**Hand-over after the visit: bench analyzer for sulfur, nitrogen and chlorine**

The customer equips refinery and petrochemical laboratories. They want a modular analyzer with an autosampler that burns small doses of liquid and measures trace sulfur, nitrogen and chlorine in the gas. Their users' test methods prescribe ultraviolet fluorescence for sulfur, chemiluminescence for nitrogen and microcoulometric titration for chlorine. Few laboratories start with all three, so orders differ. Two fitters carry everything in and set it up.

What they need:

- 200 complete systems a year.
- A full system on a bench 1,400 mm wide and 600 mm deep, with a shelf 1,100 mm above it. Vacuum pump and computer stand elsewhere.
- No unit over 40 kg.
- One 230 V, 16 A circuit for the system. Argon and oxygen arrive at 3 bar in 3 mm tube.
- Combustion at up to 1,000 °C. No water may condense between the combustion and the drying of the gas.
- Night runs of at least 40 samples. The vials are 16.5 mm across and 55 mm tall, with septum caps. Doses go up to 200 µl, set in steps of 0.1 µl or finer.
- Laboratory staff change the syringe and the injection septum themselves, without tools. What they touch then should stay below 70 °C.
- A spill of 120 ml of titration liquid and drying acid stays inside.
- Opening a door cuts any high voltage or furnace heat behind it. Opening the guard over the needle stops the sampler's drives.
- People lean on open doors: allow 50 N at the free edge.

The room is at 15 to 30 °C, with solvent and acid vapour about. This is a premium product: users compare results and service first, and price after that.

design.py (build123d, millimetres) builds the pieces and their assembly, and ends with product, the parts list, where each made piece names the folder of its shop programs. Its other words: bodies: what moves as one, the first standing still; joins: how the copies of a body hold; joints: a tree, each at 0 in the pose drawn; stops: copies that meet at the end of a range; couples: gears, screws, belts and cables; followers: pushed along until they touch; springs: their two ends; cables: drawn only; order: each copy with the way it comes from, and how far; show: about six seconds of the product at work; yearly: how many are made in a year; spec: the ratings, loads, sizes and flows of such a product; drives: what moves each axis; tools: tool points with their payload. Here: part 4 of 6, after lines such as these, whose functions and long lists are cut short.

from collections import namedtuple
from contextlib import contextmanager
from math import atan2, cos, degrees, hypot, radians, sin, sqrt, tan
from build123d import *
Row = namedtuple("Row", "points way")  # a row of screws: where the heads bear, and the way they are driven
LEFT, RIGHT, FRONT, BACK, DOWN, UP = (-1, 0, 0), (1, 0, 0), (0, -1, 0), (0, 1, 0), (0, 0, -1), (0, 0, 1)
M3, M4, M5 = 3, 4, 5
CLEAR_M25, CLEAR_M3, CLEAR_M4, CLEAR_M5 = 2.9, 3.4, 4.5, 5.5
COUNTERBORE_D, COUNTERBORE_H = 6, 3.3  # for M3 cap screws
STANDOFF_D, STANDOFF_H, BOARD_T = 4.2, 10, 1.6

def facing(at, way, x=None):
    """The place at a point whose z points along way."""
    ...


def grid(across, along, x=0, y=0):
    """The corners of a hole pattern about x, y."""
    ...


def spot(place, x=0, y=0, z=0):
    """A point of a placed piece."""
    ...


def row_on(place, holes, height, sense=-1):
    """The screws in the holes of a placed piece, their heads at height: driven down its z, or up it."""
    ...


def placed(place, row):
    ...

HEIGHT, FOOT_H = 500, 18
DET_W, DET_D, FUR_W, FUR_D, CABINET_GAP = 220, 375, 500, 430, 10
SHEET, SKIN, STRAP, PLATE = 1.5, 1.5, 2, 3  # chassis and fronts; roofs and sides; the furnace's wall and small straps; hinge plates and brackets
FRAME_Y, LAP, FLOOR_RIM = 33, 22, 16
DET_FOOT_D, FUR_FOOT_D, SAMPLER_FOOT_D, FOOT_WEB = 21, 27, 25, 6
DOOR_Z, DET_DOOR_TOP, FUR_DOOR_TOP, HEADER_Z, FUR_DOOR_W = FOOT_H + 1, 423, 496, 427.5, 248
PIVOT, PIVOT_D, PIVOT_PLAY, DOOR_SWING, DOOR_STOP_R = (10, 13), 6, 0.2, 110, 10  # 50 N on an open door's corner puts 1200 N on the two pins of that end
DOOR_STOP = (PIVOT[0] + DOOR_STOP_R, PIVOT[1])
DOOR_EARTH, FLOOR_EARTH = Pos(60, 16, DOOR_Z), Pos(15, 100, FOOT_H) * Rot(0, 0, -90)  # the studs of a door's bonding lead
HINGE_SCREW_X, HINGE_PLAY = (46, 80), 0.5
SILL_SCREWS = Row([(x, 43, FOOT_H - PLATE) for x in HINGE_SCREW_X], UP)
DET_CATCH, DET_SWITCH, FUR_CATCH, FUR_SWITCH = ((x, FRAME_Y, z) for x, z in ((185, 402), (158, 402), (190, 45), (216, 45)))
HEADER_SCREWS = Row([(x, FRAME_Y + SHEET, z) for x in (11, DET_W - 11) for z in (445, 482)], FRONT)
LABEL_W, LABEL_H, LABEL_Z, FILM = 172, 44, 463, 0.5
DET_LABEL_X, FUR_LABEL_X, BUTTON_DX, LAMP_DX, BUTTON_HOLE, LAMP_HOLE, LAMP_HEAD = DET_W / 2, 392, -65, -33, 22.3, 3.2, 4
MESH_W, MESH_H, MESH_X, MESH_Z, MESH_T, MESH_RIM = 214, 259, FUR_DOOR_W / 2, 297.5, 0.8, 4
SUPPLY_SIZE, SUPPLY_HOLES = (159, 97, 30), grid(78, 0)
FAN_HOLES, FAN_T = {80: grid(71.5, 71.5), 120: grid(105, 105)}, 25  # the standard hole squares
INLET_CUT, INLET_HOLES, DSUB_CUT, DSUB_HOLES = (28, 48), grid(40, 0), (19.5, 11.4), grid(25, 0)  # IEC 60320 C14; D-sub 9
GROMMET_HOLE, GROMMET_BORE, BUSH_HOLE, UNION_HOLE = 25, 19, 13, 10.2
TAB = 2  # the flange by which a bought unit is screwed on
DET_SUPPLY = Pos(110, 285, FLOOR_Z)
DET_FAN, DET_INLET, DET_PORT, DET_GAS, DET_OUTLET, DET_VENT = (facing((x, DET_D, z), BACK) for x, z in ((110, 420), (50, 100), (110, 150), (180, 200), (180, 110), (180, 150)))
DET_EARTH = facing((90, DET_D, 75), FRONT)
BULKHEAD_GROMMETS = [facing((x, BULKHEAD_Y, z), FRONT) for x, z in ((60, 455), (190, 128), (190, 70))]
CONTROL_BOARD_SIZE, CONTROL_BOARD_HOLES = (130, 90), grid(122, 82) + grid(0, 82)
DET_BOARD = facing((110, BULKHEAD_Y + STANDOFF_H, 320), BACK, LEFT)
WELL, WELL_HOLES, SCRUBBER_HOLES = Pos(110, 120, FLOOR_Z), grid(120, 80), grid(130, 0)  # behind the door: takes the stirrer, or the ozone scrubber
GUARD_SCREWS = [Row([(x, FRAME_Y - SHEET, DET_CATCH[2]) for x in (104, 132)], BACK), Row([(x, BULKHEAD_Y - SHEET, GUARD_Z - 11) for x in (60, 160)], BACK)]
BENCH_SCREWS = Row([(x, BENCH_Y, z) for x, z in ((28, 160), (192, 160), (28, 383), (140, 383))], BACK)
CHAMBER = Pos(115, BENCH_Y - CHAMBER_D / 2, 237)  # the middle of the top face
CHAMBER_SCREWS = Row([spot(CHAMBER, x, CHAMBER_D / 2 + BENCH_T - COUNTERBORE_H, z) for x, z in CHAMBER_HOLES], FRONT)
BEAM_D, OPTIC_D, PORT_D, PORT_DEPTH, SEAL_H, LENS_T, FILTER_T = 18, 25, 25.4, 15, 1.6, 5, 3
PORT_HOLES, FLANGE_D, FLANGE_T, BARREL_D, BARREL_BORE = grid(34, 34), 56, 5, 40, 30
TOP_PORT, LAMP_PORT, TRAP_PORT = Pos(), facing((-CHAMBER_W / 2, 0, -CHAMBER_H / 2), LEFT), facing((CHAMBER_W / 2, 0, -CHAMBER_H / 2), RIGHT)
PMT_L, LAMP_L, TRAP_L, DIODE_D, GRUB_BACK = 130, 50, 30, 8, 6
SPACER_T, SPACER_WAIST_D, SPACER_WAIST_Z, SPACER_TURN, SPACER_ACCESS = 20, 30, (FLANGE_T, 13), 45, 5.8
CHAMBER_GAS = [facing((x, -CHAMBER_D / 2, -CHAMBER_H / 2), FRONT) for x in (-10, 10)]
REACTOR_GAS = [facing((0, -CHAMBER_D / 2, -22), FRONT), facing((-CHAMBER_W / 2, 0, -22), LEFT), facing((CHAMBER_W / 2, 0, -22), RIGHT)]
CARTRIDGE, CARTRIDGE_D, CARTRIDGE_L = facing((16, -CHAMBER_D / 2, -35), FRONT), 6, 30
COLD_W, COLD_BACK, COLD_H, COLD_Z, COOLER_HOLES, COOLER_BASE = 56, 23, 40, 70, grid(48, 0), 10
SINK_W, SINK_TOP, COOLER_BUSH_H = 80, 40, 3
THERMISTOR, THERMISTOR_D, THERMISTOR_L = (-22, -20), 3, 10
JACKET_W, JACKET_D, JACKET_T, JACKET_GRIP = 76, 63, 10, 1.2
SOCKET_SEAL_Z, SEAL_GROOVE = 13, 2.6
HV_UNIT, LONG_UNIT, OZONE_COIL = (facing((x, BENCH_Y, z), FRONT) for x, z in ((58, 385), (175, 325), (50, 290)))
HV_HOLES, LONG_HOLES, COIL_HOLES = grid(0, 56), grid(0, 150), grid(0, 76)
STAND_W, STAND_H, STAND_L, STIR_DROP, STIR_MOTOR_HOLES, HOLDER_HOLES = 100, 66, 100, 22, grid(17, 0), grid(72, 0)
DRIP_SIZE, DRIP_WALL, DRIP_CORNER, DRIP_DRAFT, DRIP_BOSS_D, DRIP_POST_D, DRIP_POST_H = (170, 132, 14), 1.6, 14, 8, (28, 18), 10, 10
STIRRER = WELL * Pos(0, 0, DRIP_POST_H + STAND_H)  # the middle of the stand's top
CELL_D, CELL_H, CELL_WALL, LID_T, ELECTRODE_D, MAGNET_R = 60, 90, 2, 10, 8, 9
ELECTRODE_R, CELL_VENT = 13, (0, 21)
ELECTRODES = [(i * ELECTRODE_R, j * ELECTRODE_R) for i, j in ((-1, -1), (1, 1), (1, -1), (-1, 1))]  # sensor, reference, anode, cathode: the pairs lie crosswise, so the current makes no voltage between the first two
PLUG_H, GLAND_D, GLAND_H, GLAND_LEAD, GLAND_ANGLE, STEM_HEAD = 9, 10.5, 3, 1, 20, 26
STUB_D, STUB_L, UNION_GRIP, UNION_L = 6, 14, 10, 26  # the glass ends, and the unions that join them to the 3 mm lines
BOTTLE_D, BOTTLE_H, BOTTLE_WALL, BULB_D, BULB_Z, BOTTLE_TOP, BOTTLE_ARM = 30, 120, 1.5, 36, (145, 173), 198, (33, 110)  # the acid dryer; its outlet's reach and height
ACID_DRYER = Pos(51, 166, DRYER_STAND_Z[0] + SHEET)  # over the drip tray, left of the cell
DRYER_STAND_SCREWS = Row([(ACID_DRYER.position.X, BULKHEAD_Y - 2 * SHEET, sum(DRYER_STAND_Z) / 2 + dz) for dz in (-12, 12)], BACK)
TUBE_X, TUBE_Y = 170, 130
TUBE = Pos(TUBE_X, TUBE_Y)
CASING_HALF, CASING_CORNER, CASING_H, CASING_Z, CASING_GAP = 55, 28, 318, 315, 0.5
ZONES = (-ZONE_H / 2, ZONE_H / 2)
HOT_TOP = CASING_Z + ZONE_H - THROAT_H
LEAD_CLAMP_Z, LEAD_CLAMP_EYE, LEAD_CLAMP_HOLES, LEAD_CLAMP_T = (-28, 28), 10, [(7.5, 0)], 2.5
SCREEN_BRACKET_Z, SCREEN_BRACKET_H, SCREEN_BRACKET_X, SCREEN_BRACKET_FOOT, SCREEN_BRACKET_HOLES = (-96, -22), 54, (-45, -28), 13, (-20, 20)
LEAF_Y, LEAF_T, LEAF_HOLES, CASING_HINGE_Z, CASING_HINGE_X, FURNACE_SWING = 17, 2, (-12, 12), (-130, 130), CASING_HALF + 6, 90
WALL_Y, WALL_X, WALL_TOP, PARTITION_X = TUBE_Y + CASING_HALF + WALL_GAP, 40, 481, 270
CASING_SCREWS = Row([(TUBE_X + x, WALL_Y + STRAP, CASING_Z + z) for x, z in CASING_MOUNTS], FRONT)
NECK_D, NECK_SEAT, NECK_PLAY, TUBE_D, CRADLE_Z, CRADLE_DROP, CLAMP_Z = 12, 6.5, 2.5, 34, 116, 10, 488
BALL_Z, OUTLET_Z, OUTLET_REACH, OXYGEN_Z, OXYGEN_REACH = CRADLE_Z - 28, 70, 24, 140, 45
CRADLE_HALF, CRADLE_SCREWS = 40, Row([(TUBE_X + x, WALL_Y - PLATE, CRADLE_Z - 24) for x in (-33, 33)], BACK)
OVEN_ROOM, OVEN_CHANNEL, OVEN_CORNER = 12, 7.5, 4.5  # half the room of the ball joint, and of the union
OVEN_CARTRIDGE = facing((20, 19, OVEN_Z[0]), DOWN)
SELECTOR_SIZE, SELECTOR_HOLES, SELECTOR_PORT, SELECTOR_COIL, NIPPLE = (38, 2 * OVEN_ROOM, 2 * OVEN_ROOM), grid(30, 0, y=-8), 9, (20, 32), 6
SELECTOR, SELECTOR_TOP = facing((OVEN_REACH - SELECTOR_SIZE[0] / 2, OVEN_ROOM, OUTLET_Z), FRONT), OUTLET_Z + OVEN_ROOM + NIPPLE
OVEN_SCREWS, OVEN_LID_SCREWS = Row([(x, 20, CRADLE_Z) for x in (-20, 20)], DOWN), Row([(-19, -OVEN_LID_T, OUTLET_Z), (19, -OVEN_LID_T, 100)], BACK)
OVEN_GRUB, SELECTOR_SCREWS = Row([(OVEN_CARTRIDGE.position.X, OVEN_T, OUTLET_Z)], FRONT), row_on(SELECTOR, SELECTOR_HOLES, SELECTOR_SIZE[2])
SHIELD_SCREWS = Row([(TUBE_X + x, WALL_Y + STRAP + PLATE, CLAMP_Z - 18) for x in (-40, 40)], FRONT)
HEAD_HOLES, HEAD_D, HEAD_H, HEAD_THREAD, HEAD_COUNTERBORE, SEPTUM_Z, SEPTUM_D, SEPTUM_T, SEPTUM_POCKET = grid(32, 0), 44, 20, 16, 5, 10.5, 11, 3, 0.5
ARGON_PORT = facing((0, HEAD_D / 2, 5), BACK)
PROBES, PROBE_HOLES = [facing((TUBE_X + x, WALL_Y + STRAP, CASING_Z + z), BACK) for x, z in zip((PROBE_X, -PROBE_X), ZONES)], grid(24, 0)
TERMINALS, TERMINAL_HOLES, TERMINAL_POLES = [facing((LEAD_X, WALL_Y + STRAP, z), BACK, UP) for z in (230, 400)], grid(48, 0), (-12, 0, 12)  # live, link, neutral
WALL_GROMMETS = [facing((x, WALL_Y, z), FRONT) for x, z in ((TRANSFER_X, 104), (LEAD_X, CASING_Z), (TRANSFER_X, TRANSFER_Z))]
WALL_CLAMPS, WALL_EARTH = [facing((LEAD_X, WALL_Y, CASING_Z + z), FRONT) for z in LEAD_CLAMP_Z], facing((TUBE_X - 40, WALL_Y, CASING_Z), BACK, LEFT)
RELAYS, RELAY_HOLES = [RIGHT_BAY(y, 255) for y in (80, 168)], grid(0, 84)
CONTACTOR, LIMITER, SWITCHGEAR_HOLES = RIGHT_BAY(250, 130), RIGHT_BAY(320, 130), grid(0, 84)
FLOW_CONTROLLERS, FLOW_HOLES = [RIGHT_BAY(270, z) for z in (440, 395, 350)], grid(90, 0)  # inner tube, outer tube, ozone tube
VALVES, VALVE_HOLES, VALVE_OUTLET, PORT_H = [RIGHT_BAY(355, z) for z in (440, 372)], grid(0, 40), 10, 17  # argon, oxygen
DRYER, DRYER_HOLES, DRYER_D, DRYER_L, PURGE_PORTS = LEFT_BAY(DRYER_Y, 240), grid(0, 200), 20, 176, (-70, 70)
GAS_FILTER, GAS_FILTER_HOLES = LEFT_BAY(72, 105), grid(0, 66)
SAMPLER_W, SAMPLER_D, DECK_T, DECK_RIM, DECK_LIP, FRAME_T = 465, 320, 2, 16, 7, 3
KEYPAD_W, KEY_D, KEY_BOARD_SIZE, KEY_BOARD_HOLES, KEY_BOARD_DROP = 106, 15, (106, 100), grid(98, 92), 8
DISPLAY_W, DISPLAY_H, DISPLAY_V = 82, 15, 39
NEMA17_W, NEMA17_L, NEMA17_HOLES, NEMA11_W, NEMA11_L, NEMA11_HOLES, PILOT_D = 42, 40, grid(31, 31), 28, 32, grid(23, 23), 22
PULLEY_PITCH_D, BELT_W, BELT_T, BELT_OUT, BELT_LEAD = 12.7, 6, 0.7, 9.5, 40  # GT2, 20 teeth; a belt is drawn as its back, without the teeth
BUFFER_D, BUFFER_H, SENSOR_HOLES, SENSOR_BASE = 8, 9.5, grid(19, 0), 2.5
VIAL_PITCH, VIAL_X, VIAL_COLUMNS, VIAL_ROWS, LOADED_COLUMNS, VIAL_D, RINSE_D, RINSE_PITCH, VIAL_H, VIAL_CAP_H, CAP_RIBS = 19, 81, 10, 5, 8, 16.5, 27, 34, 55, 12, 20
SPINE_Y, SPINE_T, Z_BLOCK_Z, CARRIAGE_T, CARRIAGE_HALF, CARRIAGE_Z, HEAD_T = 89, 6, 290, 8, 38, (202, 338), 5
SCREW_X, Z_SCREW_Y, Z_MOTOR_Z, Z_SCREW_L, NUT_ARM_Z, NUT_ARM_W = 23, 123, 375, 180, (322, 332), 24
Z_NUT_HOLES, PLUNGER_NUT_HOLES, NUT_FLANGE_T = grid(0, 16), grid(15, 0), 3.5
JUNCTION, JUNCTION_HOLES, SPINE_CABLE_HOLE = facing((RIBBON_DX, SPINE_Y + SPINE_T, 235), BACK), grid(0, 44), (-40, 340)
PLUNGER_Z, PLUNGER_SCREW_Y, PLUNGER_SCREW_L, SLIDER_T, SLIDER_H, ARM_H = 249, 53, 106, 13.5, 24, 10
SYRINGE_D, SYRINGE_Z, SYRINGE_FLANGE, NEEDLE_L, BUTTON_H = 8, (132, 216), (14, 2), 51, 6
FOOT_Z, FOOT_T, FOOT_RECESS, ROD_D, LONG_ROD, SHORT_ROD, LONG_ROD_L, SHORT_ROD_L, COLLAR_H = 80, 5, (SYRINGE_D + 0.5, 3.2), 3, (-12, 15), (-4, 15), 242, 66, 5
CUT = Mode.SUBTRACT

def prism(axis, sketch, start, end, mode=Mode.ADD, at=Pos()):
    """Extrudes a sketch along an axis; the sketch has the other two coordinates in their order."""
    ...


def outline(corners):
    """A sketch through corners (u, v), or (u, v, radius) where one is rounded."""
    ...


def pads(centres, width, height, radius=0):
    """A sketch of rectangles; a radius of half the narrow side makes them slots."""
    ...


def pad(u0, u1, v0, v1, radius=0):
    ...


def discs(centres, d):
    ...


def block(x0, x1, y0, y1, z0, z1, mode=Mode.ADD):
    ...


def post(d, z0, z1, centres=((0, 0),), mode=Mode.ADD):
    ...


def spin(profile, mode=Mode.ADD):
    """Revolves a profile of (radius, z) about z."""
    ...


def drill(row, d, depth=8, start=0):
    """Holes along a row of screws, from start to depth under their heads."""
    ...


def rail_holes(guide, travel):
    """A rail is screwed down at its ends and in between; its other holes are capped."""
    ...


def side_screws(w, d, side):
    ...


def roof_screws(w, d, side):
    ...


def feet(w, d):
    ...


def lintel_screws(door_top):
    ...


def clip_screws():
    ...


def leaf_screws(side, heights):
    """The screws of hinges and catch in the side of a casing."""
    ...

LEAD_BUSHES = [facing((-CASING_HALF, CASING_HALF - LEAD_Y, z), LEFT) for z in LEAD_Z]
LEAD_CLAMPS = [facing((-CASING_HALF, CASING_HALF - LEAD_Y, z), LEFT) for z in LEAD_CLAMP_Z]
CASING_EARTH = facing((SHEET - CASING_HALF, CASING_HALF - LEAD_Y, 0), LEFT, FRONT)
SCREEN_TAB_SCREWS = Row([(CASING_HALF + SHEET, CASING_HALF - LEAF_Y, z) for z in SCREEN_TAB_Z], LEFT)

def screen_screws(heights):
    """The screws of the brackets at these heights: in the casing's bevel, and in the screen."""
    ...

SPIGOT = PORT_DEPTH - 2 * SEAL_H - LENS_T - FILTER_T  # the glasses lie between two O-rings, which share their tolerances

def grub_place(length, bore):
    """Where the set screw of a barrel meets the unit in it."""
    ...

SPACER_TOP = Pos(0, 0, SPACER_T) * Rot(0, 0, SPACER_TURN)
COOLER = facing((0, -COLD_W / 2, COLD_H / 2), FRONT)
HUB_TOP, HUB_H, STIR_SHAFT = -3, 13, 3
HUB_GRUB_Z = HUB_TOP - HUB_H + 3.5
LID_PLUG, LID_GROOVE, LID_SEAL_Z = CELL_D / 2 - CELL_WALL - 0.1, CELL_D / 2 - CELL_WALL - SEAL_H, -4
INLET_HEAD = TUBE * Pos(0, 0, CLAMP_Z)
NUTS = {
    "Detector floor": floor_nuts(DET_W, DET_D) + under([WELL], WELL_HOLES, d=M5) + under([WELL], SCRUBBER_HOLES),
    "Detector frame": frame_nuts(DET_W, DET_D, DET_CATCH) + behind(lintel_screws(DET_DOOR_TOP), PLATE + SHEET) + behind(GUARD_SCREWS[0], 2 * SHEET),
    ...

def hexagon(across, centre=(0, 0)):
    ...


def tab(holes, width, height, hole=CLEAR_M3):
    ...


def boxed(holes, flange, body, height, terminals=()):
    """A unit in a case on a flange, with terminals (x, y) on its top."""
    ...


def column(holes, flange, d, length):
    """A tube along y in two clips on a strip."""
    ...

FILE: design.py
def make_cable_bush():
    r = BUSH_HOLE / 2
    with BuildPart() as bush:
        spin([(r - 1, 1), (r + 1, 1), (r + 1, 0), (r - 0.05, 0), (r - 0.05, -SPINE_T), (r + 0.4, -SPINE_T), (r - 0.4, -SPINE_T - 2), (r - 1, -SPINE_T - 2)])
    return bush.part


def make_earth_lug():
    with BuildPart() as lug:
        prism("z", discs([(0, 0)], 8) + pad(0, 14, -2, 2), 0, 0.8)
        block(8, 14, -2, 2, 0, 4)
        post(4.3, 0, 1, mode=CUT)
    return lug.part


def make_button_body():
    with BuildPart() as body:
        spin([(0, -34), (9, -34), (9, -20), (11, -20), (11, 0), (14, 0), (14, 1.5), (12, 3), (9, 3), (9, 0), (0, 0)])
    return body.part


def make_button_cap():
    with BuildPart() as cap:
        spin([(0, 0), (8.8, 0), (8.8, 2.6, 0.8), (0, 2.6)])
    return cap.part


def make_panel_lamp():
    with BuildPart() as lamp:
        spin([(0, 1), (LAMP_HEAD / 2, 1, 0.8), (LAMP_HEAD / 2, -FILM), (LAMP_HOLE / 2 - 0.05, -FILM), (LAMP_HOLE / 2 - 0.05, -SHEET - FILM), (LAMP_HOLE / 2 + 0.3, -SHEET - FILM), (1.4, -5), (1.4, -10), (0, -10)])
    return lamp.part


def make_door_switch():
    with BuildPart() as switch:
        spin([(0, -20), (6, -20), (6, 0), (8, 0), (8, 20), (3, 20), (3, FRAME_Y - SHEET), (0, FRAME_Y - SHEET)])
    return switch.part


def make_door_interlock():
    """It closes for the coded magnet on the door alone, 3.5 in front of it; a finger or a tool doesn't work it."""
    with BuildPart() as switch:
        spin([(0, -20), (6, -20), (6, 0), (8, 0), (8, 22), (0, 22)])
    return switch.part


def make_relay():
    with BuildPart() as relay:
        tab(RELAY_HOLES, 50, 94)
        prism("z", pads([(8 * k, 0) for k in range(-3, 4)], 2, 72), 0, 36)
        prism("z", pads([(0, 0)], 50, 72), 36, 40)
        prism("z", pads([(0, 0)], 45, 58, 3), 40, 64)
    return relay.part


def make_contactor():
    return boxed(SWITCHGEAR_HOLES, (45, 94), (45, 70), 78, grid(24, 54))


def make_limiter():
    return boxed(SWITCHGEAR_HOLES, (30, 94), (30, 72), 90, grid(14, 56))


def make_flow_controller():
    with BuildPart() as unit:
        tab(FLOW_HOLES, 100, 28)
        prism("z", pads([(0, 0)], 76, 26), 0, 26)
        prism("z", pads([(0, 0)], 70, 25, 2), 26, 100)
        prism("x", hexagon(9, (0, PORT_H)), -41, 41)
    return unit.part


def make_valve(*ports):
    """A body with one port toward +x and the others toward -x, under its coil, spring case or sensor."""
    with BuildPart() as valve:
        tab(VALVE_HOLES, 24, 50)
        prism("z", pads([(0, 0)], 24, 30), 0, 26)
        post(22, 26, 58)
        prism("x", hexagon(8, (0, PORT_H)), 0, 16)
        for y in ports:
            prism("x", hexagon(8, (y, PORT_H)), -16, 0)
    return valve.part


def make_selector_valve():
    """Its inlet lies in line with the tube's outlet. Without power it opens to the membrane dryer, and so to the vent: a cooling tube draws air."""
    (width, height, depth), (coil_d, coil_l) = SELECTOR_SIZE, SELECTOR_COIL
    with BuildPart() as valve:
        prism("z", pads([(0, 0)], width, height, 1), 0, depth)
        post(coil_d, depth, depth + coil_l)
        prism("x", hexagon(8, (0, OVEN_ROOM)), -width / 2 - NIPPLE, 0)
        for x in (-SELECTOR_PORT, SELECTOR_PORT):
            prism("y", hexagon(8, (x, OVEN_ROOM)), 0, height / 2 + NIPPLE)
        post(CLEAR_M3, 0, depth, SELECTOR_HOLES, CUT)
    return valve.part


def make_gas_inlet():
    with BuildPart() as union:
        prism("z", hexagon(14), 0, 5)
        post(10, -16, 14)
        post(3, -16, 14, mode=CUT)
    return union.part


def make_dryer():
    """The sample rises in its membrane tube; dry argon flows down the jacket and takes the water away."""
    axis = DRYER_D / 2 + NIPPLE
    with BuildPart() as dryer:
        add(column(DRYER_HOLES, (16, 212), DRYER_D, DRYER_L))
        prism("x", discs([(y, axis) for y in PURGE_PORTS], 7), 0, axis)
    return dryer.part


def make_gas_filter():
    return column(GAS_FILTER_HOLES, (24, 76), 50, 36)


def make_acid_dryer():
    """The gas comes in at the top and bubbles from the dip tube through 20 ml of sulfuric acid. The bulb over that tube holds 30 ml, so no acid can be drawn past it."""
    r, bulb, stub, wall, (low, high), (reach, height) = BOTTLE_D / 2, BULB_D / 2, STUB_D / 2, BOTTLE_WALL, BULB_Z, BOTTLE_ARM
    with BuildPart() as bottle:
        spin([(0, 0), (r, 0, 3), (r, BOTTLE_H), (8, BOTTLE_H + 8), (8, low - 10), (bulb, low - 1, 4), (bulb, high + 1, 4), (stub, high + 11), (stub, BOTTLE_TOP), (0, BOTTLE_TOP)])
        prism("x", discs([(0, height)], STUB_D), 0, reach)
        spin([(0, wall), (r - wall, wall, 1.5), (r - wall, BOTTLE_H - 1), (8 - wall, BOTTLE_H + 6), (stub, BOTTLE_H + 6), (stub, 8), (stub - wall, 8), (stub - wall, low - 9), (8 - wall, low - 9),
              (bulb - wall, low), (bulb - wall, high), (stub - wall, high + 10), (stub - wall, BOTTLE_TOP), (0, BOTTLE_TOP)], CUT)
        prism("x", discs([(0, height)], STUB_D - 2 * wall), 2 * stub, reach, CUT)
    return bottle.part


def make_scrubber():
    with BuildPart() as scrubber:
        add(Rot(0, 0, 90) * column(grid(0, 130), (40, 142), 60, 106))
    return scrubber.part


def make_ozone_generator():
    return column(LONG_HOLES, (24, 162), 30, 126)


def make_ozone_transformer():
    return boxed(COIL_HOLES, (50, 88), (50, 64), 62, grid(0, 40))


def make_lamp_supply():
    return boxed(LONG_HOLES, (44, 162), (44, 134), 48, grid(0, 110))


def make_multiplier_supply():
    return boxed(HV_HOLES, (30, 66), (30, 46), 20, grid(0, 30))


def make_terminal_block():
    return boxed(TERMINAL_HOLES, (58, 18), (38, 18), 18, [(x, 0) for x in TERMINAL_POLES])


def make_junction():
    return boxed(JUNCTION_HOLES, (18, 52), (18, 36), 14, [(0, -12), (0, 0), (0, 12)])


def make_lens():
    with BuildPart() as lens:
        spin([(0, 0), (OPTIC_D / 2, 0), (OPTIC_D / 2, -LENS_T), (BEAM_D / 2 - 0.5, -LENS_T), (5, -LENS_T - 1.6, 12), (0, -LENS_T - 1.6)])
    return lens.part


def socketed(length, bulb_d):
    """A lamp or multiplier on its socket; z = 0 is the rim, which rests on the housing's end."""
    socket = BARREL_BORE / 2 - 0.1
    with BuildPart() as tube:
        spin([(0, 8), (18, 8), (18, 0), (socket, 0), (socket, -18), (bulb_d / 2, -18), (bulb_d / 2, -length, 3), (0, -length)])
    return tube.part


def make_multiplier():
    with BuildPart() as tube:
        add(socketed(PMT_L - 6, 28))
        prism("z", discs([(0, 0)], BARREL_BORE) - discs([(0, 0)], BARREL_BORE - 2 * SEAL_H), -SOCKET_SEAL_Z - SEAL_GROOVE / 2, SEAL_GROOVE / 2 - SOCKET_SEAL_Z, CUT)
    return tube.part


def make_flash_lamp():
    return socketed(LAMP_L - 6, 22)

def make_photodiode():
    with BuildPart() as diode:
        spin([(0, 4), (6, 4), (6, 0), (DIODE_D / 2, 0), (DIODE_D / 2, -11), (0, -11)])
    return diode.part


def make_cooler():
    """The module, its heat sink and its fan; two holes through fan and fins take the screws and their insulating bushes."""
    top = SINK_TOP + FAN_T
    with BuildPart() as cooler:
        prism("z", pads([(0, 0)], 40, 40), 0, 4)
        prism("z", pads([(0, 0)], SINK_W, SINK_W), 4, COOLER_BASE)
        prism("z", pads([(4.8 * k, 0) for k in range(-8, 9)], 1.2, SINK_W), COOLER_BASE, SINK_TOP)
        prism("z", pads([(0, 0)], SINK_W, SINK_W, 4) - discs([(0, 0)], SINK_W - 4), SINK_TOP, top)
        post(0.4 * SINK_W, SINK_TOP, top - 2)
        post(8, COOLER_BASE, top, COOLER_HOLES, CUT)
        post(CLEAR_M4, 0, COOLER_BASE, COOLER_HOLES, CUT)
    return cooler.part


def make_stirrer_motor():
    with BuildPart() as motor:
        spin([(STIR_SHAFT / 2 + 0.05, 2.5), (5, 2.5), (5, 0), (14, 0), (14, -36, 1.5), (0, -36), (0, -32), (10, -32), (10, -8), (STIR_SHAFT / 2 + 0.05, -8)])
        post(M3, -6, 0, STIR_MOTOR_HOLES, CUT)
    return motor.part


def make_stirrer_rotor():
    with BuildPart() as rotor:
        post(19, -31.9, -8.1)
        post(STIR_SHAFT, -9, 19)
    return rotor.part


def make_cell():
    r = CELL_D / 2
    with BuildPart() as cell:
        spin([(0, 0), (r, 0, 5), (r, CELL_H), (r - CELL_WALL, CELL_H), (r - CELL_WALL, CELL_WALL, 3), (0, CELL_WALL)])
    return cell.part


def stem(*tip):
    """An electrode or tube that hangs by its head; z = 0 is the lid's top."""
    with BuildPart() as glass:
        spin([(0, STEM_HEAD), (6, STEM_HEAD), (6, 0), (ELECTRODE_D / 2, 0), *tip])
    return glass.part


def make_electrode():
    return stem((ELECTRODE_D / 2, -66), (1, -68), (1, -80), (0, -80))


def make_reference_electrode():
    return stem((ELECTRODE_D / 2, -74), (1.5, -78), (1.5, -80), (0, -80))


def make_cathode():
    return stem((ELECTRODE_D / 2, -78), (0, -78))


def make_dip_tube():
    with BuildPart() as tube:
        add(stem((ELECTRODE_D / 2, -66), (1.5, -68), (1.5, -80), (0, -80)))
        post(STUB_D, STEM_HEAD, STEM_HEAD + STUB_L)
        post(1.5, -80, STEM_HEAD + STUB_L, mode=CUT)
    return tube.part


def make_stir_bar():
    with BuildPart() as bar:
        prism("x", hexagon(7, (0, 3.5)), -12, 12)
    return bar.part


def make_key():
    with BuildPart() as key:
        prism("z", pads([(0, 0)], 12, 12), 0, 4.5)
        spin([(0, 4.5), (KEY_D / 2, 4.5), (KEY_D / 2, KEY_BOARD_DROP + 1.5, 0.8), (0, KEY_BOARD_DROP + 1.5)])
    return key.part


def make_key_lamp():
    with BuildPart() as lamp:
        spin([(0, 0), (2, 0), (2, 6), (1.5, 6), (1.5, KEY_BOARD_DROP + 1.2, 1.2), (0, KEY_BOARD_DROP + 1.2)])
    return lamp.part


def make_display():
    with BuildPart() as display:
        prism("z", pads([(0, 0)], DISPLAY_W + 6, DISPLAY_H + 5), 0, KEY_BOARD_DROP - SHEET - 0.3)
        prism("z", pads([(0, 0)], DISPLAY_W - 0.6, DISPLAY_H - 0.6, 1), 0, KEY_BOARD_DROP)
    return display.part


def rail_section(guide, play=0):
    """The rail's section, with the two grooves in which the block's balls run."""
    half, top = guide.rail_w / 2 + play, guide.rail_h + play
    side = [(half, 0), (half, top - 3 - 2 * play), (half - 0.8, top - 2.2 - play), (half, top - 1.4), (half, top)]
    return outline([*side, *[(-u, v) for u, v in side[::-1]]])


def make_rail(guide, travel):
    """Along x; x = 0 is where its block stands."""
    holes = rail_holes(guide, travel)
    with BuildPart() as rail:
        prism("x", rail_section(guide), travel[0] - guide.block_l / 2, travel[1] + guide.block_l / 2)
        post(3.5, 0, guide.rail_h, holes, CUT)
        post(COUNTERBORE_D, guide.grip, guide.rail_h, holes, CUT)
    return rail.part


def make_rail_block(guide):
    with BuildPart() as carriage:
        prism("x", pad(-guide.block_w / 2, guide.block_w / 2, guide.lift, guide.height) - rail_section(guide, 0.03), -guide.block_l / 2, guide.block_l / 2)
        post(M3, guide.height - guide.depth, guide.height, guide.holes, CUT)
    return carriage.part


THREAD_DEPTH = {M3: 4.5, 2.5: 3.5}  # in the faces of NEMA 17 and NEMA 11


def stator(width, length, holes, screw, shaft):
    with BuildPart() as motor:
        prism("z", pads([(0, 0)], width, width, 0.12 * width), -length, 0)
        post(PILOT_D, 0, 2)
        post(0.55 * width, 8 - length, -8, mode=CUT)
        post(shaft + 0.06, 3 - length, 2, mode=CUT)
        post(screw, -THREAD_DEPTH[screw], 0, holes, CUT)
    return motor.part


def rotor(width, length, shaft, reach, flat=False):
    with BuildPart() as armature:
        post(0.55 * width - 0.4, 8.05 - length, -8.05)
        post(shaft, 3.5 - length, reach)
        if flat:
            block(shaft / 2 - 0.5, shaft, -shaft, shaft, 5, reach, CUT)
    return armature.part


def make_belt_stator():
    return stator(NEMA17_W, NEMA17_L, NEMA17_HOLES, M3, 5)


def make_belt_rotor():
    return rotor(NEMA17_W, NEMA17_L, 5, 20, flat=True)


def make_z_stator():
    return stator(NEMA17_W, NEMA17_L, NEMA17_HOLES, M3, 8)


def make_z_screw():
    return rotor(NEMA17_W, NEMA17_L, 8, Z_SCREW_L)


def make_plunger_stator():
    return stator(NEMA11_W, NEMA11_L, NEMA11_HOLES, 2.5, 5)


def make_plunger_screw():
    return rotor(NEMA11_W, NEMA11_L, 5, PLUNGER_SCREW_L)


def lead_nut(screw, body, flange, holes):
    with BuildPart() as nut:
        post(flange, 0, NUT_FLANGE_T)
        post(body, -12, 0)
        post(screw + 0.06, -12, NUT_FLANGE_T, mode=CUT)
        post(M3, 0, NUT_FLANGE_T, holes, CUT)
    return nut.part


def make_z_nut():
    return lead_nut(8, 10.2, 22, Z_NUT_HOLES)


def make_plunger_nut():
    return lead_nut(5, 8, 21, PLUNGER_NUT_HOLES)


PULLEY_HUB_Z = BELT_OUT + 7.2


def belt_wheel(bore, hub):
    """A flanged GT2 wheel, in its motor's frame; the teeth are left out"""
    root, z0, z1 = (PULLEY_PITCH_D - BELT_T) / 2, BELT_OUT - 3.5, BELT_OUT + 3.5
    spin([(bore / 2, z0 - 1), (8, z0 - 1), (8, z0), (root, z0), (root, z1), (8, z1), (8, z1 + hub), (bore / 2, z1 + hub)])


def make_pulley():
    with BuildPart() as pulley:
        belt_wheel(5, 7.5)
        drill(Row([(8, 0, PULLEY_HUB_Z)], LEFT), M3, 8)
    return pulley.part


def make_idler_wheel():
    with BuildPart() as wheel:
        belt_wheel(7.06, 1)
    return wheel.part


def make_idler_sleeve():
    z0, z1 = BELT_OUT - 4.55, BELT_OUT + 4.55
    with BuildPart() as sleeve:
        spin([(2.1, FRAME_T), (4.5, FRAME_T), (4.5, z0), (3.5, z0), (3.5, z1), (4.5, z1), (4.5, FRAME_T + 12), (2.1, FRAME_T + 12)])
    return sleeve.part


def make_belt(span):
    """In its motor's frame, running toward -x."""
    loop = lambda d: pads([(-span / 2, 0)], span + d, d, d)
    with BuildPart() as belt:
        prism("z", loop(PULLEY_PITCH_D + BELT_T) - loop(PULLEY_PITCH_D - BELT_T), BELT_OUT - BELT_W / 2, BELT_OUT + BELT_W / 2)
    return belt.part


def make_home_sensor():
    with BuildPart() as sensor:
        prism("z", pads([(0, 0)], 25, 7, 3.5), 0, SENSOR_BASE)
        prism("z", pads(grid(8.6, 0), 3.6, 7), 0, 9)
        post(3.2, 0, SENSOR_BASE, SENSOR_HOLES, CUT)
    return sensor.part


def make_vial(d, neck):
    r, shoulder = d / 2, VIAL_H - VIAL_CAP_H - 3
    with BuildPart() as vial:
        spin([(0, 0), (r, 0), (r, shoulder), (neck / 2, shoulder + 2.5), (neck / 2, VIAL_H - 2), (neck / 2 - 1.5, VIAL_H - 2), (neck / 2 - 1.5, shoulder + 1), (r - 1, shoulder - 1), (r - 1, 1), (0, 1)])
    return vial.part


def make_vial_cap(d, neck):  # its septum is drawn with the needle's hole
    with BuildPart() as cap:
        spin([(0.5, VIAL_H), (d / 2 - 0.6, VIAL_H), (d / 2, VIAL_H - 0.6), (d / 2, VIAL_H - VIAL_CAP_H), (neck / 2, VIAL_H - VIAL_CAP_H), (neck / 2, VIAL_H - 2), (0.5, VIAL_H - 2)])
        post(1.2, VIAL_H - VIAL_CAP_H, VIAL_H, [(at.position.X, at.position.Y) for at in PolarLocations(d / 2 + 0.3, CAP_RIBS).local_locations], CUT)
    return cap.part


def make_collar():
    with BuildPart() as collar:
        post(7, 0, COLLAR_H)
        post(ROD_D, 0, COLLAR_H, mode=CUT)
        drill(Row([(0, 0, COLLAR_H / 2)], FRONT), M3)
    return collar.part


SYRINGE_BORE, PLUNGER_TIP_Z = 2.3, SYRINGE_Z[0] + 12  # 250 microlitres on 60 mm


def make_syringe_barrel():
    (bottom, top), (flange, thick), r = SYRINGE_Z, SYRINGE_FLANGE, SYRINGE_D / 2
    with BuildPart() as syringe:
        spin([(0.15, bottom - NEEDLE_L), (0.36, bottom - NEEDLE_L + 2), (0.36, bottom), (r, bottom), (r, top - thick), (flange / 2, top - thick), (flange / 2, top), (SYRINGE_BORE / 2, top), (SYRINGE_BORE / 2, PLUNGER_TIP_Z), (0.15, PLUNGER_TIP_Z)])
    return syringe.part


def make_syringe_plunger():
    under, r = PLUNGER_Z - ARM_H / 2, SYRINGE_BORE / 2 - 0.02
    with BuildPart() as plunger:
        spin([(0, PLUNGER_TIP_Z), (r, PLUNGER_TIP_Z), (r, under), (SYRINGE_D / 2, under), (SYRINGE_D / 2, under + BUTTON_H), (0, under + BUTTON_H)])
    return plunger.part


# Where each copy goes, on which body, and in which order
PLACES, BODIES, JOINS, STEPS = {}, {"frame": []}, [], [[]]
NOW = {"unit": Pos(), "body": "frame"}
JOINTS, STOPS, COUPLES, DRIVES, SPRINGS, CABLES = [], [], [], [], [], []


@contextmanager
def on(unit=Pos(), body=None):
    """What follows is given in a unit's frame, or rides on a body."""
    before = dict(NOW)
    NOW.update(unit=NOW["unit"] * unit, body=body or NOW["body"])
    yield
    NOW.update(before)


def lay(name, *places, body=None):
    """Copies of a piece; gives their names."""
    have, count = PLACES.setdefault(name, []), len(PLACES[name])
    have.extend(NOW["unit"] * place for place in places or [Pos()])
    names = [f"{name}-{k + 1}" for k in range(count, len(have))]
    BODIES.setdefault(body or NOW["body"], []).extend(names)
    return names


def put(names, way=UP, travel=600):
    """A step: the copies come from that way, or along several moves."""
    move = {"path": way} if isinstance(way, list) else {"from": [round(v, 4) for v in way], "travel": travel}
    STEPS[-1].append({"put": names, **move})
    return names


def fit(name, *places, way=UP, travel=600, body=None, **joined):
    """Lays copies, puts them in one step and joins each to other copies; gives the first one's name. A sheet gets its nuts beforehand."""
    names = lay(name, *places, body=body)
    if name in NUTS:
        with aside(names[0].lower() + " with nuts", way, travel):
            press_nuts(put(names)[0], NUTS[name], *places)
    else:
        put(names, way, travel)
    for how, others in joined.items():
        JOINS.extend([copy, other, how] for copy in names for other in ([others] if isinstance(others, str) else others))
    return names[0]


@contextmanager
def aside(name, way=UP, travel=600):
    """What follows is built aside, and put on as one."""
    STEPS.append([])
    yield
    steps = STEPS.pop()
    STEPS[-1].append({"group": name, "steps": steps})
    put(["@" + name], way, travel)


def outward(place):
    return tuple(spot(place, z=1) - spot(place))


def screw(row, name="Pan screw M3x6", travel=20):
    back = tuple(-v for v in row.way)
    return fit(name, *[facing(p, back) for p in row.points], way=back, travel=travel)


def press_nuts(sheet, nuts, at=Pos()):
    lots = {}
    for d, place in nuts:
        lots.setdefault((d, tuple(round(v, 4) + 0 for v in outward(at * place))), []).append(at * place)
    for (d, way), places in lots.items():
        fit(f"Clinch nut M{d}", *places, way=way, travel=10, press=sheet)


def mount(name, place, holes, flange=TAB, travel=20, screws="Pan screw M3x6"):
    """A unit, and the screws through its flange."""
    copy = fit(name, place, way=outward(place), travel=travel)
    screw(row_on(place, holes, flange), screws)
    return copy


def mount_board(name, place, holes):
    copy = fit(name, place, way=outward(place), travel=20)
    screw(row_on(place, holes, BOARD_T))
    return copy


def press_standoffs(place, holes, sheet):
    fit("Standoff M3x10", *[place * Pos(x, y, -STANDOFF_H) for x, y in holes], way=tuple(-v for v in outward(place)), travel=20, press=sheet)


def world(*point):
    return [round(v, 3) for v in spot(NOW["unit"], *point)]


def joint(name, kind, parent, at, axis, span=None, **more):
    JOINTS.append({"name": name, "type": kind, "on": parent, "moves": name, "at": world(*at), "axis": [round(v, 4) for v in axis], **({"range": list(span)} if span else {}), **more})


def stop(name, at, *between):
    STOPS.append({"joint": name, "at": at, "between": list(between)})


def fit_supply(place):
    fit("Power supply", place, way=UP, travel=40)
    screw(row_on(place, SUPPLY_HOLES, -place.position.Z if place.position.Z < FOOT_H else -SHEET, 1))


def fit_earth(place, panel, t=SHEET):
    fit("Earth stud", place, way=tuple(-v for v in outward(place)), travel=20, press=panel)
    for name, z in (("Earth lug", 0), ("Toothed washer", 0.8), ("Nut M4", 1.3)):
        fit(name, place * Pos(0, 0, t + z), way=outward(place), travel=20)


def fit_serial_socket(place, t, nuts_from):
    mount("Serial socket", place, DSUB_HOLES, travel=40, screws="Pan screw M3x8")
    fit("Nut M3", *[place * facing((x, y, -t), DOWN) * Rot(0, 0, 90) for x, y in DSUB_HOLES], way=nuts_from)


def fit_unions(name, places):
    fit(name, *places, way=BACK, travel=40)
    fit("Nut M10", *[place * Pos(0, 0, -SHEET - 5) for place in places], way=FRONT, travel=40)


def fit_rear(panel, fans, inlet, port, gas, earth):
    fit_earth(earth, panel)
    for place, size in fans:
        fit(f"Fan {size}", place * Pos(0, 0, -SHEET), way=FRONT, travel=20)
        screw(row_on(place, FAN_HOLES[size], 0), "Pan screw M4x35", 40)
        fit("Nut M4", *[place * facing((x, y, -SHEET - FAN_T), DOWN) for x, y in FAN_HOLES[size]], way=FRONT, travel=15)
    mount("Mains inlet", inlet, INLET_HOLES, travel=80)
    fit_serial_socket(port, SHEET, [[0, -30, 0], [200, 0, 0]])
    fit("Grommet", gas, way=BACK, travel=20, snap=panel)


def fit_grommets(places, sheet):
    for place in places:
        fit("Grommet", place, way=outward(place), travel=20, snap=sheet)


def fit_feet(name, points, z):
    fit(name, *[Pos(x, y, z) for x, y in points], way=DOWN, travel=30)
    screw(Row([(x, y, z - FOOT_WEB) for x, y in points], UP), "Pan screw M3x10")


def fit_controls(x, panel):
    """Label, power button and lamp."""
    button, lamp = (facing((x + dx, -FILM, LABEL_Z), FRONT) for dx in (BUTTON_DX, LAMP_DX))
    fit("Label", Pos(x, 0, 0), way=FRONT, travel=20, glue=panel)
    put(lay("Button body", button) + lay("Button cap", button), FRONT, 60)
    fit("Button nut", facing((x + BUTTON_DX, SHEET, LABEL_Z), BACK), way=BACK, travel=60)
    fit("Panel lamp", lamp, way=FRONT, travel=30, snap=panel)


def fit_door_switch(at, name="Door switch"):
    fit(name, facing(at, FRONT), way=FRONT, travel=60)
    fit("Switch nut", facing(at, BACK) * Pos(0, 0, SHEET), way=BACK, travel=40)


def fit_door(name, piece, top, catch_at):
    """The pins are welded into their plates on the bench. The door is raised onto the upper ones, and the sill plate closes it in from below."""
    catch = fit("Door catch", facing(catch_at, FRONT), way=FRONT, travel=40)
    with aside(name + " lintel", FRONT, 60):
        lintel = fit("Lintel plate", Pos(0, 0, top))
        fit("Pivot pin", *[Pos(*at, top + HINGE_PLAY + PLATE) for at in (DOOR_STOP, PIVOT)], travel=14, weld=lintel)
    screw(lintel_screws(top), "Pan screw M3x8" if piece == "Furnace door" else "Pan screw M3x6")
    with on(body=name), aside(name, [[0, 0, -5], [0, -100, 0]]):
        leaf = fit(piece)
        fit_earth(DOOR_EARTH, leaf)
        if piece == "Window door":
            fit("Amber pane", way=BACK, travel=60, glue=leaf)  # bonding tape round its rim
        if piece == "Furnace door":
            fit("Mesh", facing((MESH_X, SHEET + MESH_T, MESH_Z), FRONT), way=BACK, travel=60, weld=leaf)  # spot welds
            fit("Badge", way=FRONT, travel=20, glue=leaf)
            fit("Interlock magnet", facing((FUR_SWITCH[0], SHEET, FUR_SWITCH[2]), BACK), way=BACK, travel=40, glue=leaf)
    with aside(name + " sill", DOWN, 30):
        sill = fit("Sill plate")
        pin = fit("Pivot pin", *[facing((*at, FOOT_H - PLATE), DOWN) for at in (DOOR_STOP, PIVOT)], way=DOWN, travel=14, weld=sill)
        fit("Nylon washer", Pos(*PIVOT, FOOT_H), travel=20)
    screw(SILL_SCREWS)
    joint(name, "hinge", "frame", (*PIVOT, top / 2), DOWN, (0, DOOR_SWING), holds_by=[catch, leaf])
    stop(name, 0, leaf, catch)
    stop(name, DOOR_SWING, leaf, pin)


def close_cabinet(kind, w, d, *roofs):
    """The seats of the cover screws are masked from the powder, so that each screw earths its panel."""
    for side, x in ((-1, 0), (1, w - SKIN)):
        fit(kind + " side", Pos(x, 0, 0), way=(side, 0, 0), travel=30)
        screw(side_screws(w, d, side), "Cover screw M3x6")
    for roof_panel in roofs:
        fit(roof_panel, travel=60)
    for side in (-1, 1):
        screw(roof_screws(w, d, side), "Cover screw M3x6")


def fit_port(port, glass, housing, length, unit, bore, spaced=False):
    """Lens and filter go into a chamber's port between two O-rings; a housing's spigot presses on them."""
    out = dict(way=outward(port), travel=40)
    fit("Seal ring", port * Pos(0, 0, -PORT_DEPTH), **out)
    fit("O-ring 21x2", port * Pos(0, 0, SEAL_H / 2 - PORT_DEPTH), **out)
    for name in ("Lens", glass):
        fit(name, port * Pos(0, 0, SEAL_H + LENS_T - PORT_DEPTH), **out)
    fit("O-ring 21x2", port * Pos(0, 0, -SPIGOT - SEAL_H / 2), **out)
    if spaced:
        fit("Thermal spacer", port, **out)
        screw(row_on(port, PORT_HOLES, FLANGE_T), "Cap screw M3x10", 40)
        port = port * SPACER_TOP
    fit(housing, port, **out)
    screw(row_on(port, PORT_HOLES, FLANGE_T), "Cap screw M3x12" if spaced else "Cap screw M3x10", 25)
    if unit == "Multiplier":  # its O-ring keeps light and damp air out of the housing
        with aside("multiplier over " + glass.lower(), outward(port), length + 20):
            fit(unit, port * Pos(0, 0, length))
            fit("O-ring 26x2", port * Pos(0, 0, length - SOCKET_SEAL_Z), way=DOWN, travel=length)
    else:
        fit(unit, port * Pos(0, 0, length), way=outward(port), travel=length + 20)
    grub, name = port * grub_place(length, bore), "Set screw M3x5" if bore > DIODE_D else "Set screw M3x16"
    fit(name, grub * Pos(0, 0, 5 if bore > DIODE_D else 16), way=outward(grub), travel=20)


def fit_fittings(places, name="Fitting"):
    for place in places:
        fit(name, place, way=outward(place), travel=20)


def build_sulfur_optics():
    with aside("fluorescence cell", FRONT, 60):
        fit("Fluorescence chamber", CHAMBER)
        fit_port(CHAMBER * TOP_PORT, "Emission filter", "Multiplier housing", PMT_L, "Multiplier", BARREL_BORE - 0.2)
        fit_port(CHAMBER * LAMP_PORT, "Excitation filter", "Lamp housing", LAMP_L, "Flash lamp", BARREL_BORE - 0.2)
        fit_port(CHAMBER * TRAP_PORT, "Grey filter", "Light trap", TRAP_L, "Photodiode", DIODE_D)
        fit_fittings([CHAMBER * place for place in CHAMBER_GAS])
    screw(CHAMBER_SCREWS, "Cap screw M3x12")
    mount("Lamp supply", LONG_UNIT, LONG_HOLES)


def stack_jacket(name, z0, z1, under, way=UP):
    """Layers of foam, each glued on the one under it; gives the top one."""
    for z in range(z0, z1, JACKET_T):
        under = fit(name, CHAMBER * Pos(0, 0, z), way=way, travel=160, glue=under)
    return under


def build_nitrogen_optics():
    saddle = CHAMBER * Pos(0, 0, COLD_Z)
    with aside("reaction cell", FRONT, 60):
        chamber = fit("Reaction chamber", CHAMBER)
        fit_port(CHAMBER * TOP_PORT, "Red filter", "Multiplier housing", PMT_L, "Multiplier", BARREL_BORE - 0.2, spaced=True)
        layer = stack_jacket("Jacket ring", SPACER_T + JACKET_T, COLD_Z, stack_jacket("Jacket foot", 0, SPACER_T + JACKET_T, chamber))
        cold = fit("Cold block", saddle, travel=120)
        fit("Set screw M3x8", saddle * facing((BARREL_D / 2 + 8, 0, COLD_H / 2), RIGHT), way=RIGHT, travel=20)
        fit("Thermistor", saddle * Pos(*THERMISTOR, COLD_H - THERMISTOR_L), travel=30, glue=cold)  # heat-conducting cement
        fit("Cooler", saddle * COOLER, way=FRONT, travel=20)
        fit("Insulating bush", *[saddle * COOLER * Pos(x, y, COOLER_BASE) for x, y in COOLER_HOLES], way=FRONT, travel=70)
        screw(row_on(saddle * COOLER, COOLER_HOLES, COOLER_BASE + COOLER_BUSH_H), "Cap screw M3x20", 80)
        stack_jacket("Jacket ring", COLD_Z + COLD_H, SPACER_T + PMT_L, stack_jacket("Jacket saddle", COLD_Z, COLD_Z + COLD_H, layer, BACK))
        fit("Cartridge heater", CHAMBER * CARTRIDGE * Pos(0, 0, -CARTRIDGE_L), way=FRONT, travel=50, glue=chamber)  # heat-conducting cement
        for place, name in zip(REACTOR_GAS, ("Orifice tee", "Fitting", "Orifice fitting")):  # sample, pump, ozone
            fit_fittings([CHAMBER * place], name)
    screw(CHAMBER_SCREWS, "Cap screw M3x12")
    mount("Ozone generator", LONG_UNIT, LONG_HOLES)
    mount("Ozone transformer", OZONE_COIL, COIL_HOLES)


DIP_END = STIRRER * Pos(0, 0, CELL_H + LID_T + STEM_HEAD + STUB_L)
DRYER_INLET, DRYER_OUTLET = ACID_DRYER * Pos(0, 0, BOTTLE_TOP), ACID_DRYER * facing((BOTTLE_ARM[0], 0, BOTTLE_ARM[1]), RIGHT)


def build_titration_cell(floor):
    motor, lid = STIRRER * Pos(0, 0, -STIR_DROP - SHEET), STIRRER * Pos(0, 0, CELL_H)
    fit("Drip tray", WELL, rests=floor)
    fit("Stirrer post", *[WELL * Pos(x, y) for x, y in WELL_HOLES], travel=30)
    with aside("stirrer"):
        stand = fit("Stirrer stand", STIRRER)
        fit("Cell holder", STIRRER, travel=40)
        with aside("stirrer drive", DOWN, 100):
            fit("Stirrer bracket", STIRRER)
            pair = put(lay("Stirrer motor", motor) + lay("Stirrer rotor", motor, body="stirrer"), DOWN, 40)
            screw(row_on(motor, STIR_MOTOR_HOLES, SHEET))
            with on(body="stirrer"):
                hub = fit("Magnet hub", STIRRER, travel=40)
                fit("Set screw M3x4", STIRRER * facing((0, -STIR_SHAFT / 2 - 4, HUB_GRUB_Z), FRONT), way=FRONT, travel=20)
                fit("Magnet", *[STIRRER * Pos(x, y, HUB_TOP - 3) for x, y in grid(2 * MAGNET_R, 0)], travel=20, glue=hub)
        screw(row_on(STIRRER, HOLDER_HOLES, -2 * SHEET, 1), "Pan screw M3x10")
    screw(row_on(WELL, WELL_HOLES, DRIP_POST_H + SHEET), "Cap screw M5x16")
    cell = fit("Cell", STIRRER, rests=stand)
    fit("Stir bar", STIRRER * Pos(0, 0, CELL_WALL), rests=cell)
    with aside("cell lid", UP, 120):
        cover = fit("Cell lid", lid)
        fit("O-ring 52x2", lid * Pos(0, 0, LID_SEAL_Z), way=DOWN, travel=20)
        fit("O-ring 8x1.5", *[lid * Pos(x, y, LID_T - GLAND_H + 0.9) for x, y in (*ELECTRODES, (0, 0))], travel=20)
        fit_fittings([lid * Pos(*CELL_VENT, LID_T)])
    JOINS.append([cover, cell, "rests"])
    for name, at in zip(("Electrode", "Reference electrode", "Electrode", "Cathode", "Dip tube"), (*ELECTRODES, (0, 0))):
        glass = fit(name, lid * Pos(*at, LID_T), travel=120, rests=cover)
    fit("Reducing union", DIP_END, travel=30, clamp=glass)
    with aside("dryer stand", [[0, -5, 0], [0, 0, 450]]):
        holder = fit("Dryer stand", way=FRONT, travel=60, weld=fit("Dryer apron"))  # spot welds
    screw(DRYER_STAND_SCREWS)
    bottle = fit("Acid dryer", ACID_DRYER, way=[[0, 0, 72], [0, -200, 0]], rests=holder)
    fit("Check valve", DRYER_INLET, travel=20, clamp=bottle)
    fit("Reducing union", DRYER_OUTLET, way=RIGHT, travel=20, clamp=bottle)
    joint("stirrer", "hinge", "frame", spot(motor), UP)
    DRIVES.append({"joint": "stirrer", "by": pair, "rated": 0.008, "peak": 0.03, "speed": 6000})


def build_detector(name):
    floor = fit("Detector floor")
    fit_earth(FLOOR_EARTH, floor)
    frame = fit("Detector frame", way=FRONT, travel=60, weld=floor)  # spot welds, as all of the chassis
    back = fit("Detector back", way=BACK, travel=60, weld=floor)
    stays = [fit("Stay", Pos(x, 0, 0), way=way, travel=20, weld=[frame, back]) for x, way in ((SKIN + SHEET, RIGHT), (DET_W - SKIN - 2 * SHEET, LEFT))]
    wall = fit("Bulkhead", weld=[floor, *stays])
    press_standoffs(DET_BOARD, CONTROL_BOARD_HOLES, wall)
    fit_grommets(BULKHEAD_GROMMETS, wall)
    fit_feet("Detector foot", feet(DET_W, DET_D), FOOT_H)
    fit_supply(DET_SUPPLY)
    mount_board("Coulometer board" if name == "chlorine" else "Detector board", DET_BOARD, CONTROL_BOARD_HOLES)
    fit_rear(back, [(DET_FAN, 80)], DET_INLET, DET_PORT, DET_GAS, DET_EARTH)
    fit_unions("Gas outlet", [DET_OUTLET, DET_VENT][: 1 + (name == "nitrogen")])
    if name == "nitrogen":
        mount("Scrubber", WELL, SCRUBBER_HOLES)
    if name == "chlorine":
        build_titration_cell(floor)
    else:
        with aside(name + " bench", [[0, -5, 0], [0, 0, 400]]):
            fit("Optical bench")
            build_sulfur_optics() if name == "sulfur" else build_nitrogen_optics()
            mount("Multiplier supply", HV_UNIT, HV_HOLES)
        screw(BENCH_SCREWS, "Cap screw M3x14")
        fit_door_switch(DET_SWITCH)
        fit("Optics guard", way=FRONT, travel=200)
        for row in GUARD_SCREWS:
            screw(row)
    fit_door(name + " door", "Window door" if name == "chlorine" else "Detector door", DET_DOOR_TOP, DET_CATCH)
    with aside(name + " header", FRONT, 60):
        fit_controls(DET_LABEL_X, fit("Header"))
    screw(HEADER_SCREWS)
    close_cabinet("Detector", DET_W, DET_D, "Detector roof")


REAR_CASING, FRONT_CASING = Pos(TUBE_X, TUBE_Y + CASING_HALF, CASING_Z) * Rot(180, 0, 0), Pos(TUBE_X, TUBE_Y - CASING_HALF, CASING_Z)
OXYGEN_END, OUTLET_END = TUBE * facing((-OXYGEN_REACH, 0, OXYGEN_Z), LEFT), TUBE * facing((OUTLET_REACH, 0, OUTLET_Z), RIGHT)


def build_casing(place, way):
    """The two shells lie throat outward, each under two clips."""
    casing, over = fit("Casing", place), Rot(0, 180, 0)
    fit_earth(place * CASING_EARTH, casing)
    for z, turn in zip(ZONES, (over, Pos())):
        fit("Heater", place * Pos(0, 0, z) * turn, way=way, travel=80)
    for row, turn, side in zip(clip_screws(), (over, Pos()), (LEFT, RIGHT)):
        fit("Heater clip", *[place * Pos(0, 0, z) * turn for z in ZONES], way=side, travel=30)
        screw(placed(place, row))
    fit("Lead bush", *[place * bush for bush in LEAD_BUSHES], way=LEFT, travel=20, glue=casing)  # furnace cement
    for clamp in LEAD_CLAMPS:
        mount("Lead clamp", place * clamp, LEAD_CLAMP_HOLES, LEAD_CLAMP_T)
    return casing

def fit_screen():
    in_bevel, in_screen = screen_screws(SCREEN_BRACKET_Z)
    fit("Screen bracket", *[Pos(0, 0, z) for z in SCREEN_BRACKET_Z], way=FRONT, travel=40)
    screw(in_bevel)
    fit("Heat screen", way=RIGHT, travel=120)
    for row in (in_screen, SCREEN_TAB_SCREWS):
        screw(row)


def build_outlet_oven():
    fit("Outlet oven")
    fit("Oven cartridge", OVEN_CARTRIDGE * Pos(0, 0, -CARTRIDGE_L), way=DOWN, travel=50)
    screw(OVEN_GRUB, "Set screw M3x4")
    fit("Selector valve", SELECTOR, way=FRONT, travel=40)
    screw(SELECTOR_SCREWS, "Cap screw M3x30", 40)


def build_furnace():
    over = Rot(0, 180, 0)
    hinges, catch_place = [Pos(TUBE_X - CASING_HINGE_X, TUBE_Y, CASING_Z + z) * over for z in CASING_HINGE_Z], Pos(TUBE_X + CASING_HALF, TUBE_Y, CASING_Z) * over
    wall = fit("Furnace wall")
    fit_earth(WALL_EARTH, wall, STRAP)  # its seat is ground bare
    fit_grommets(WALL_GROMMETS, wall)
    for place in WALL_CLAMPS:
        mount("Lead clamp", place, LEAD_CLAMP_HOLES, LEAD_CLAMP_T)
    fit("Casing spacer", *[facing((x, WALL_Y, z), FRONT) for x, _, z in CASING_SCREWS.points], way=FRONT, travel=20)
    with aside("rear casing", FRONT, 80):
        build_casing(REAR_CASING, FRONT)
        catch = fit("Casing catch", catch_place, way=RIGHT, travel=20)
        screw(placed(REAR_CASING, leaf_screws(1, [0])))
    screw(CASING_SCREWS, "Cap screw M3x12")
    with on(TUBE), aside("cradle", FRONT, 80):
        cradle = fit("Tube bracket", Pos(0, 0, CRADLE_Z))
        with aside("outlet oven", DOWN, 40):
            build_outlet_oven()
        screw(OVEN_SCREWS, "Pan screw M3x8")
    screw(CRADLE_SCREWS, "Pan screw M3x8")
    with aside("tube", FRONT, 80):
        tube = fit("Quartz tube", TUBE)  # its neck slides in the inlet head's O-ring
        lagging = fit("Tube lagging", TUBE * Pos(0, 0, CRADLE_Z), travel=400)
        fit("Neck plug", TUBE * Pos(0, 0, HOT_TOP), travel=40, rests=tube)
        socket = fit("Ball socket", TUBE * Pos(0, 0, BALL_Z), way=DOWN, travel=20, clamp=tube)
        for place, glass in ((OXYGEN_END, tube), (OUTLET_END, socket)):
            fit("Reducing union", place, way=outward(place), travel=20, clamp=glass)
    JOINS.extend([copy, cradle, "rests"] for copy in (tube, lagging))
    with on(TUBE):
        fit("Oven lid", way=FRONT, travel=40)
        screw(OVEN_LID_SCREWS, "Thumb screw M3x20", 30)
    fit("Head bracket", travel=40)
    screw(SHIELD_SCREWS, "Pan screw M3x8")
    with aside("inlet", UP, 40):
        fit("Inlet head", INLET_HEAD)
        fit("O-ring 12x2", INLET_HEAD * Pos(0, 0, 1.25), way=DOWN, travel=20)
        fit_fittings([INLET_HEAD * ARGON_PORT])
    screw(row_on(INLET_HEAD, HEAD_HOLES, HEAD_H - HEAD_COUNTERBORE), "Cap screw M3x20", 30)
    with aside("septum cap", UP, 20):
        cap = fit("Septum cap", INLET_HEAD)
        fit("Cap knob", INLET_HEAD, travel=10, glue=cap)
        fit("Septum", INLET_HEAD * Pos(0, 0, SEPTUM_Z), way=DOWN, travel=20, snap=cap)
    with on(body="furnace half"), aside("front casing", FRONT, 80):
        build_casing(FRONT_CASING, BACK)
        strike = fit("Casing strike", catch_place * Rot(180, 0, 0), way=RIGHT, travel=20)
        screw(placed(FRONT_CASING, leaf_screws(1, [0])))
        with on(FRONT_CASING):
            fit_screen()
    for place in hinges:
        hinge = put(lay("Casing hinge base", place) + lay("Casing hinge leaf", place, body="furnace half"), LEFT, 30)
    screw(placed(REAR_CASING, leaf_screws(-1, CASING_HINGE_Z)))
    with on(body="furnace half"):
        screw(placed(FRONT_CASING, leaf_screws(-1, CASING_HINGE_Z)))
    for place in PROBES:
        mount("Thermocouple", place, PROBE_HOLES, travel=80)
    for place in TERMINALS:
        mount("Terminal block", place, TERMINAL_HOLES)
    joint("furnace half", "hinge", "frame", (TUBE_X - CASING_HINGE_X, TUBE_Y, CASING_Z), DOWN, (0, FURNACE_SWING), holds_by=[catch, strike], after={"furnace door": DOOR_SWING})
    stop("furnace half", 0, strike, catch)
    stop("furnace half", FURNACE_SWING, *hinge)
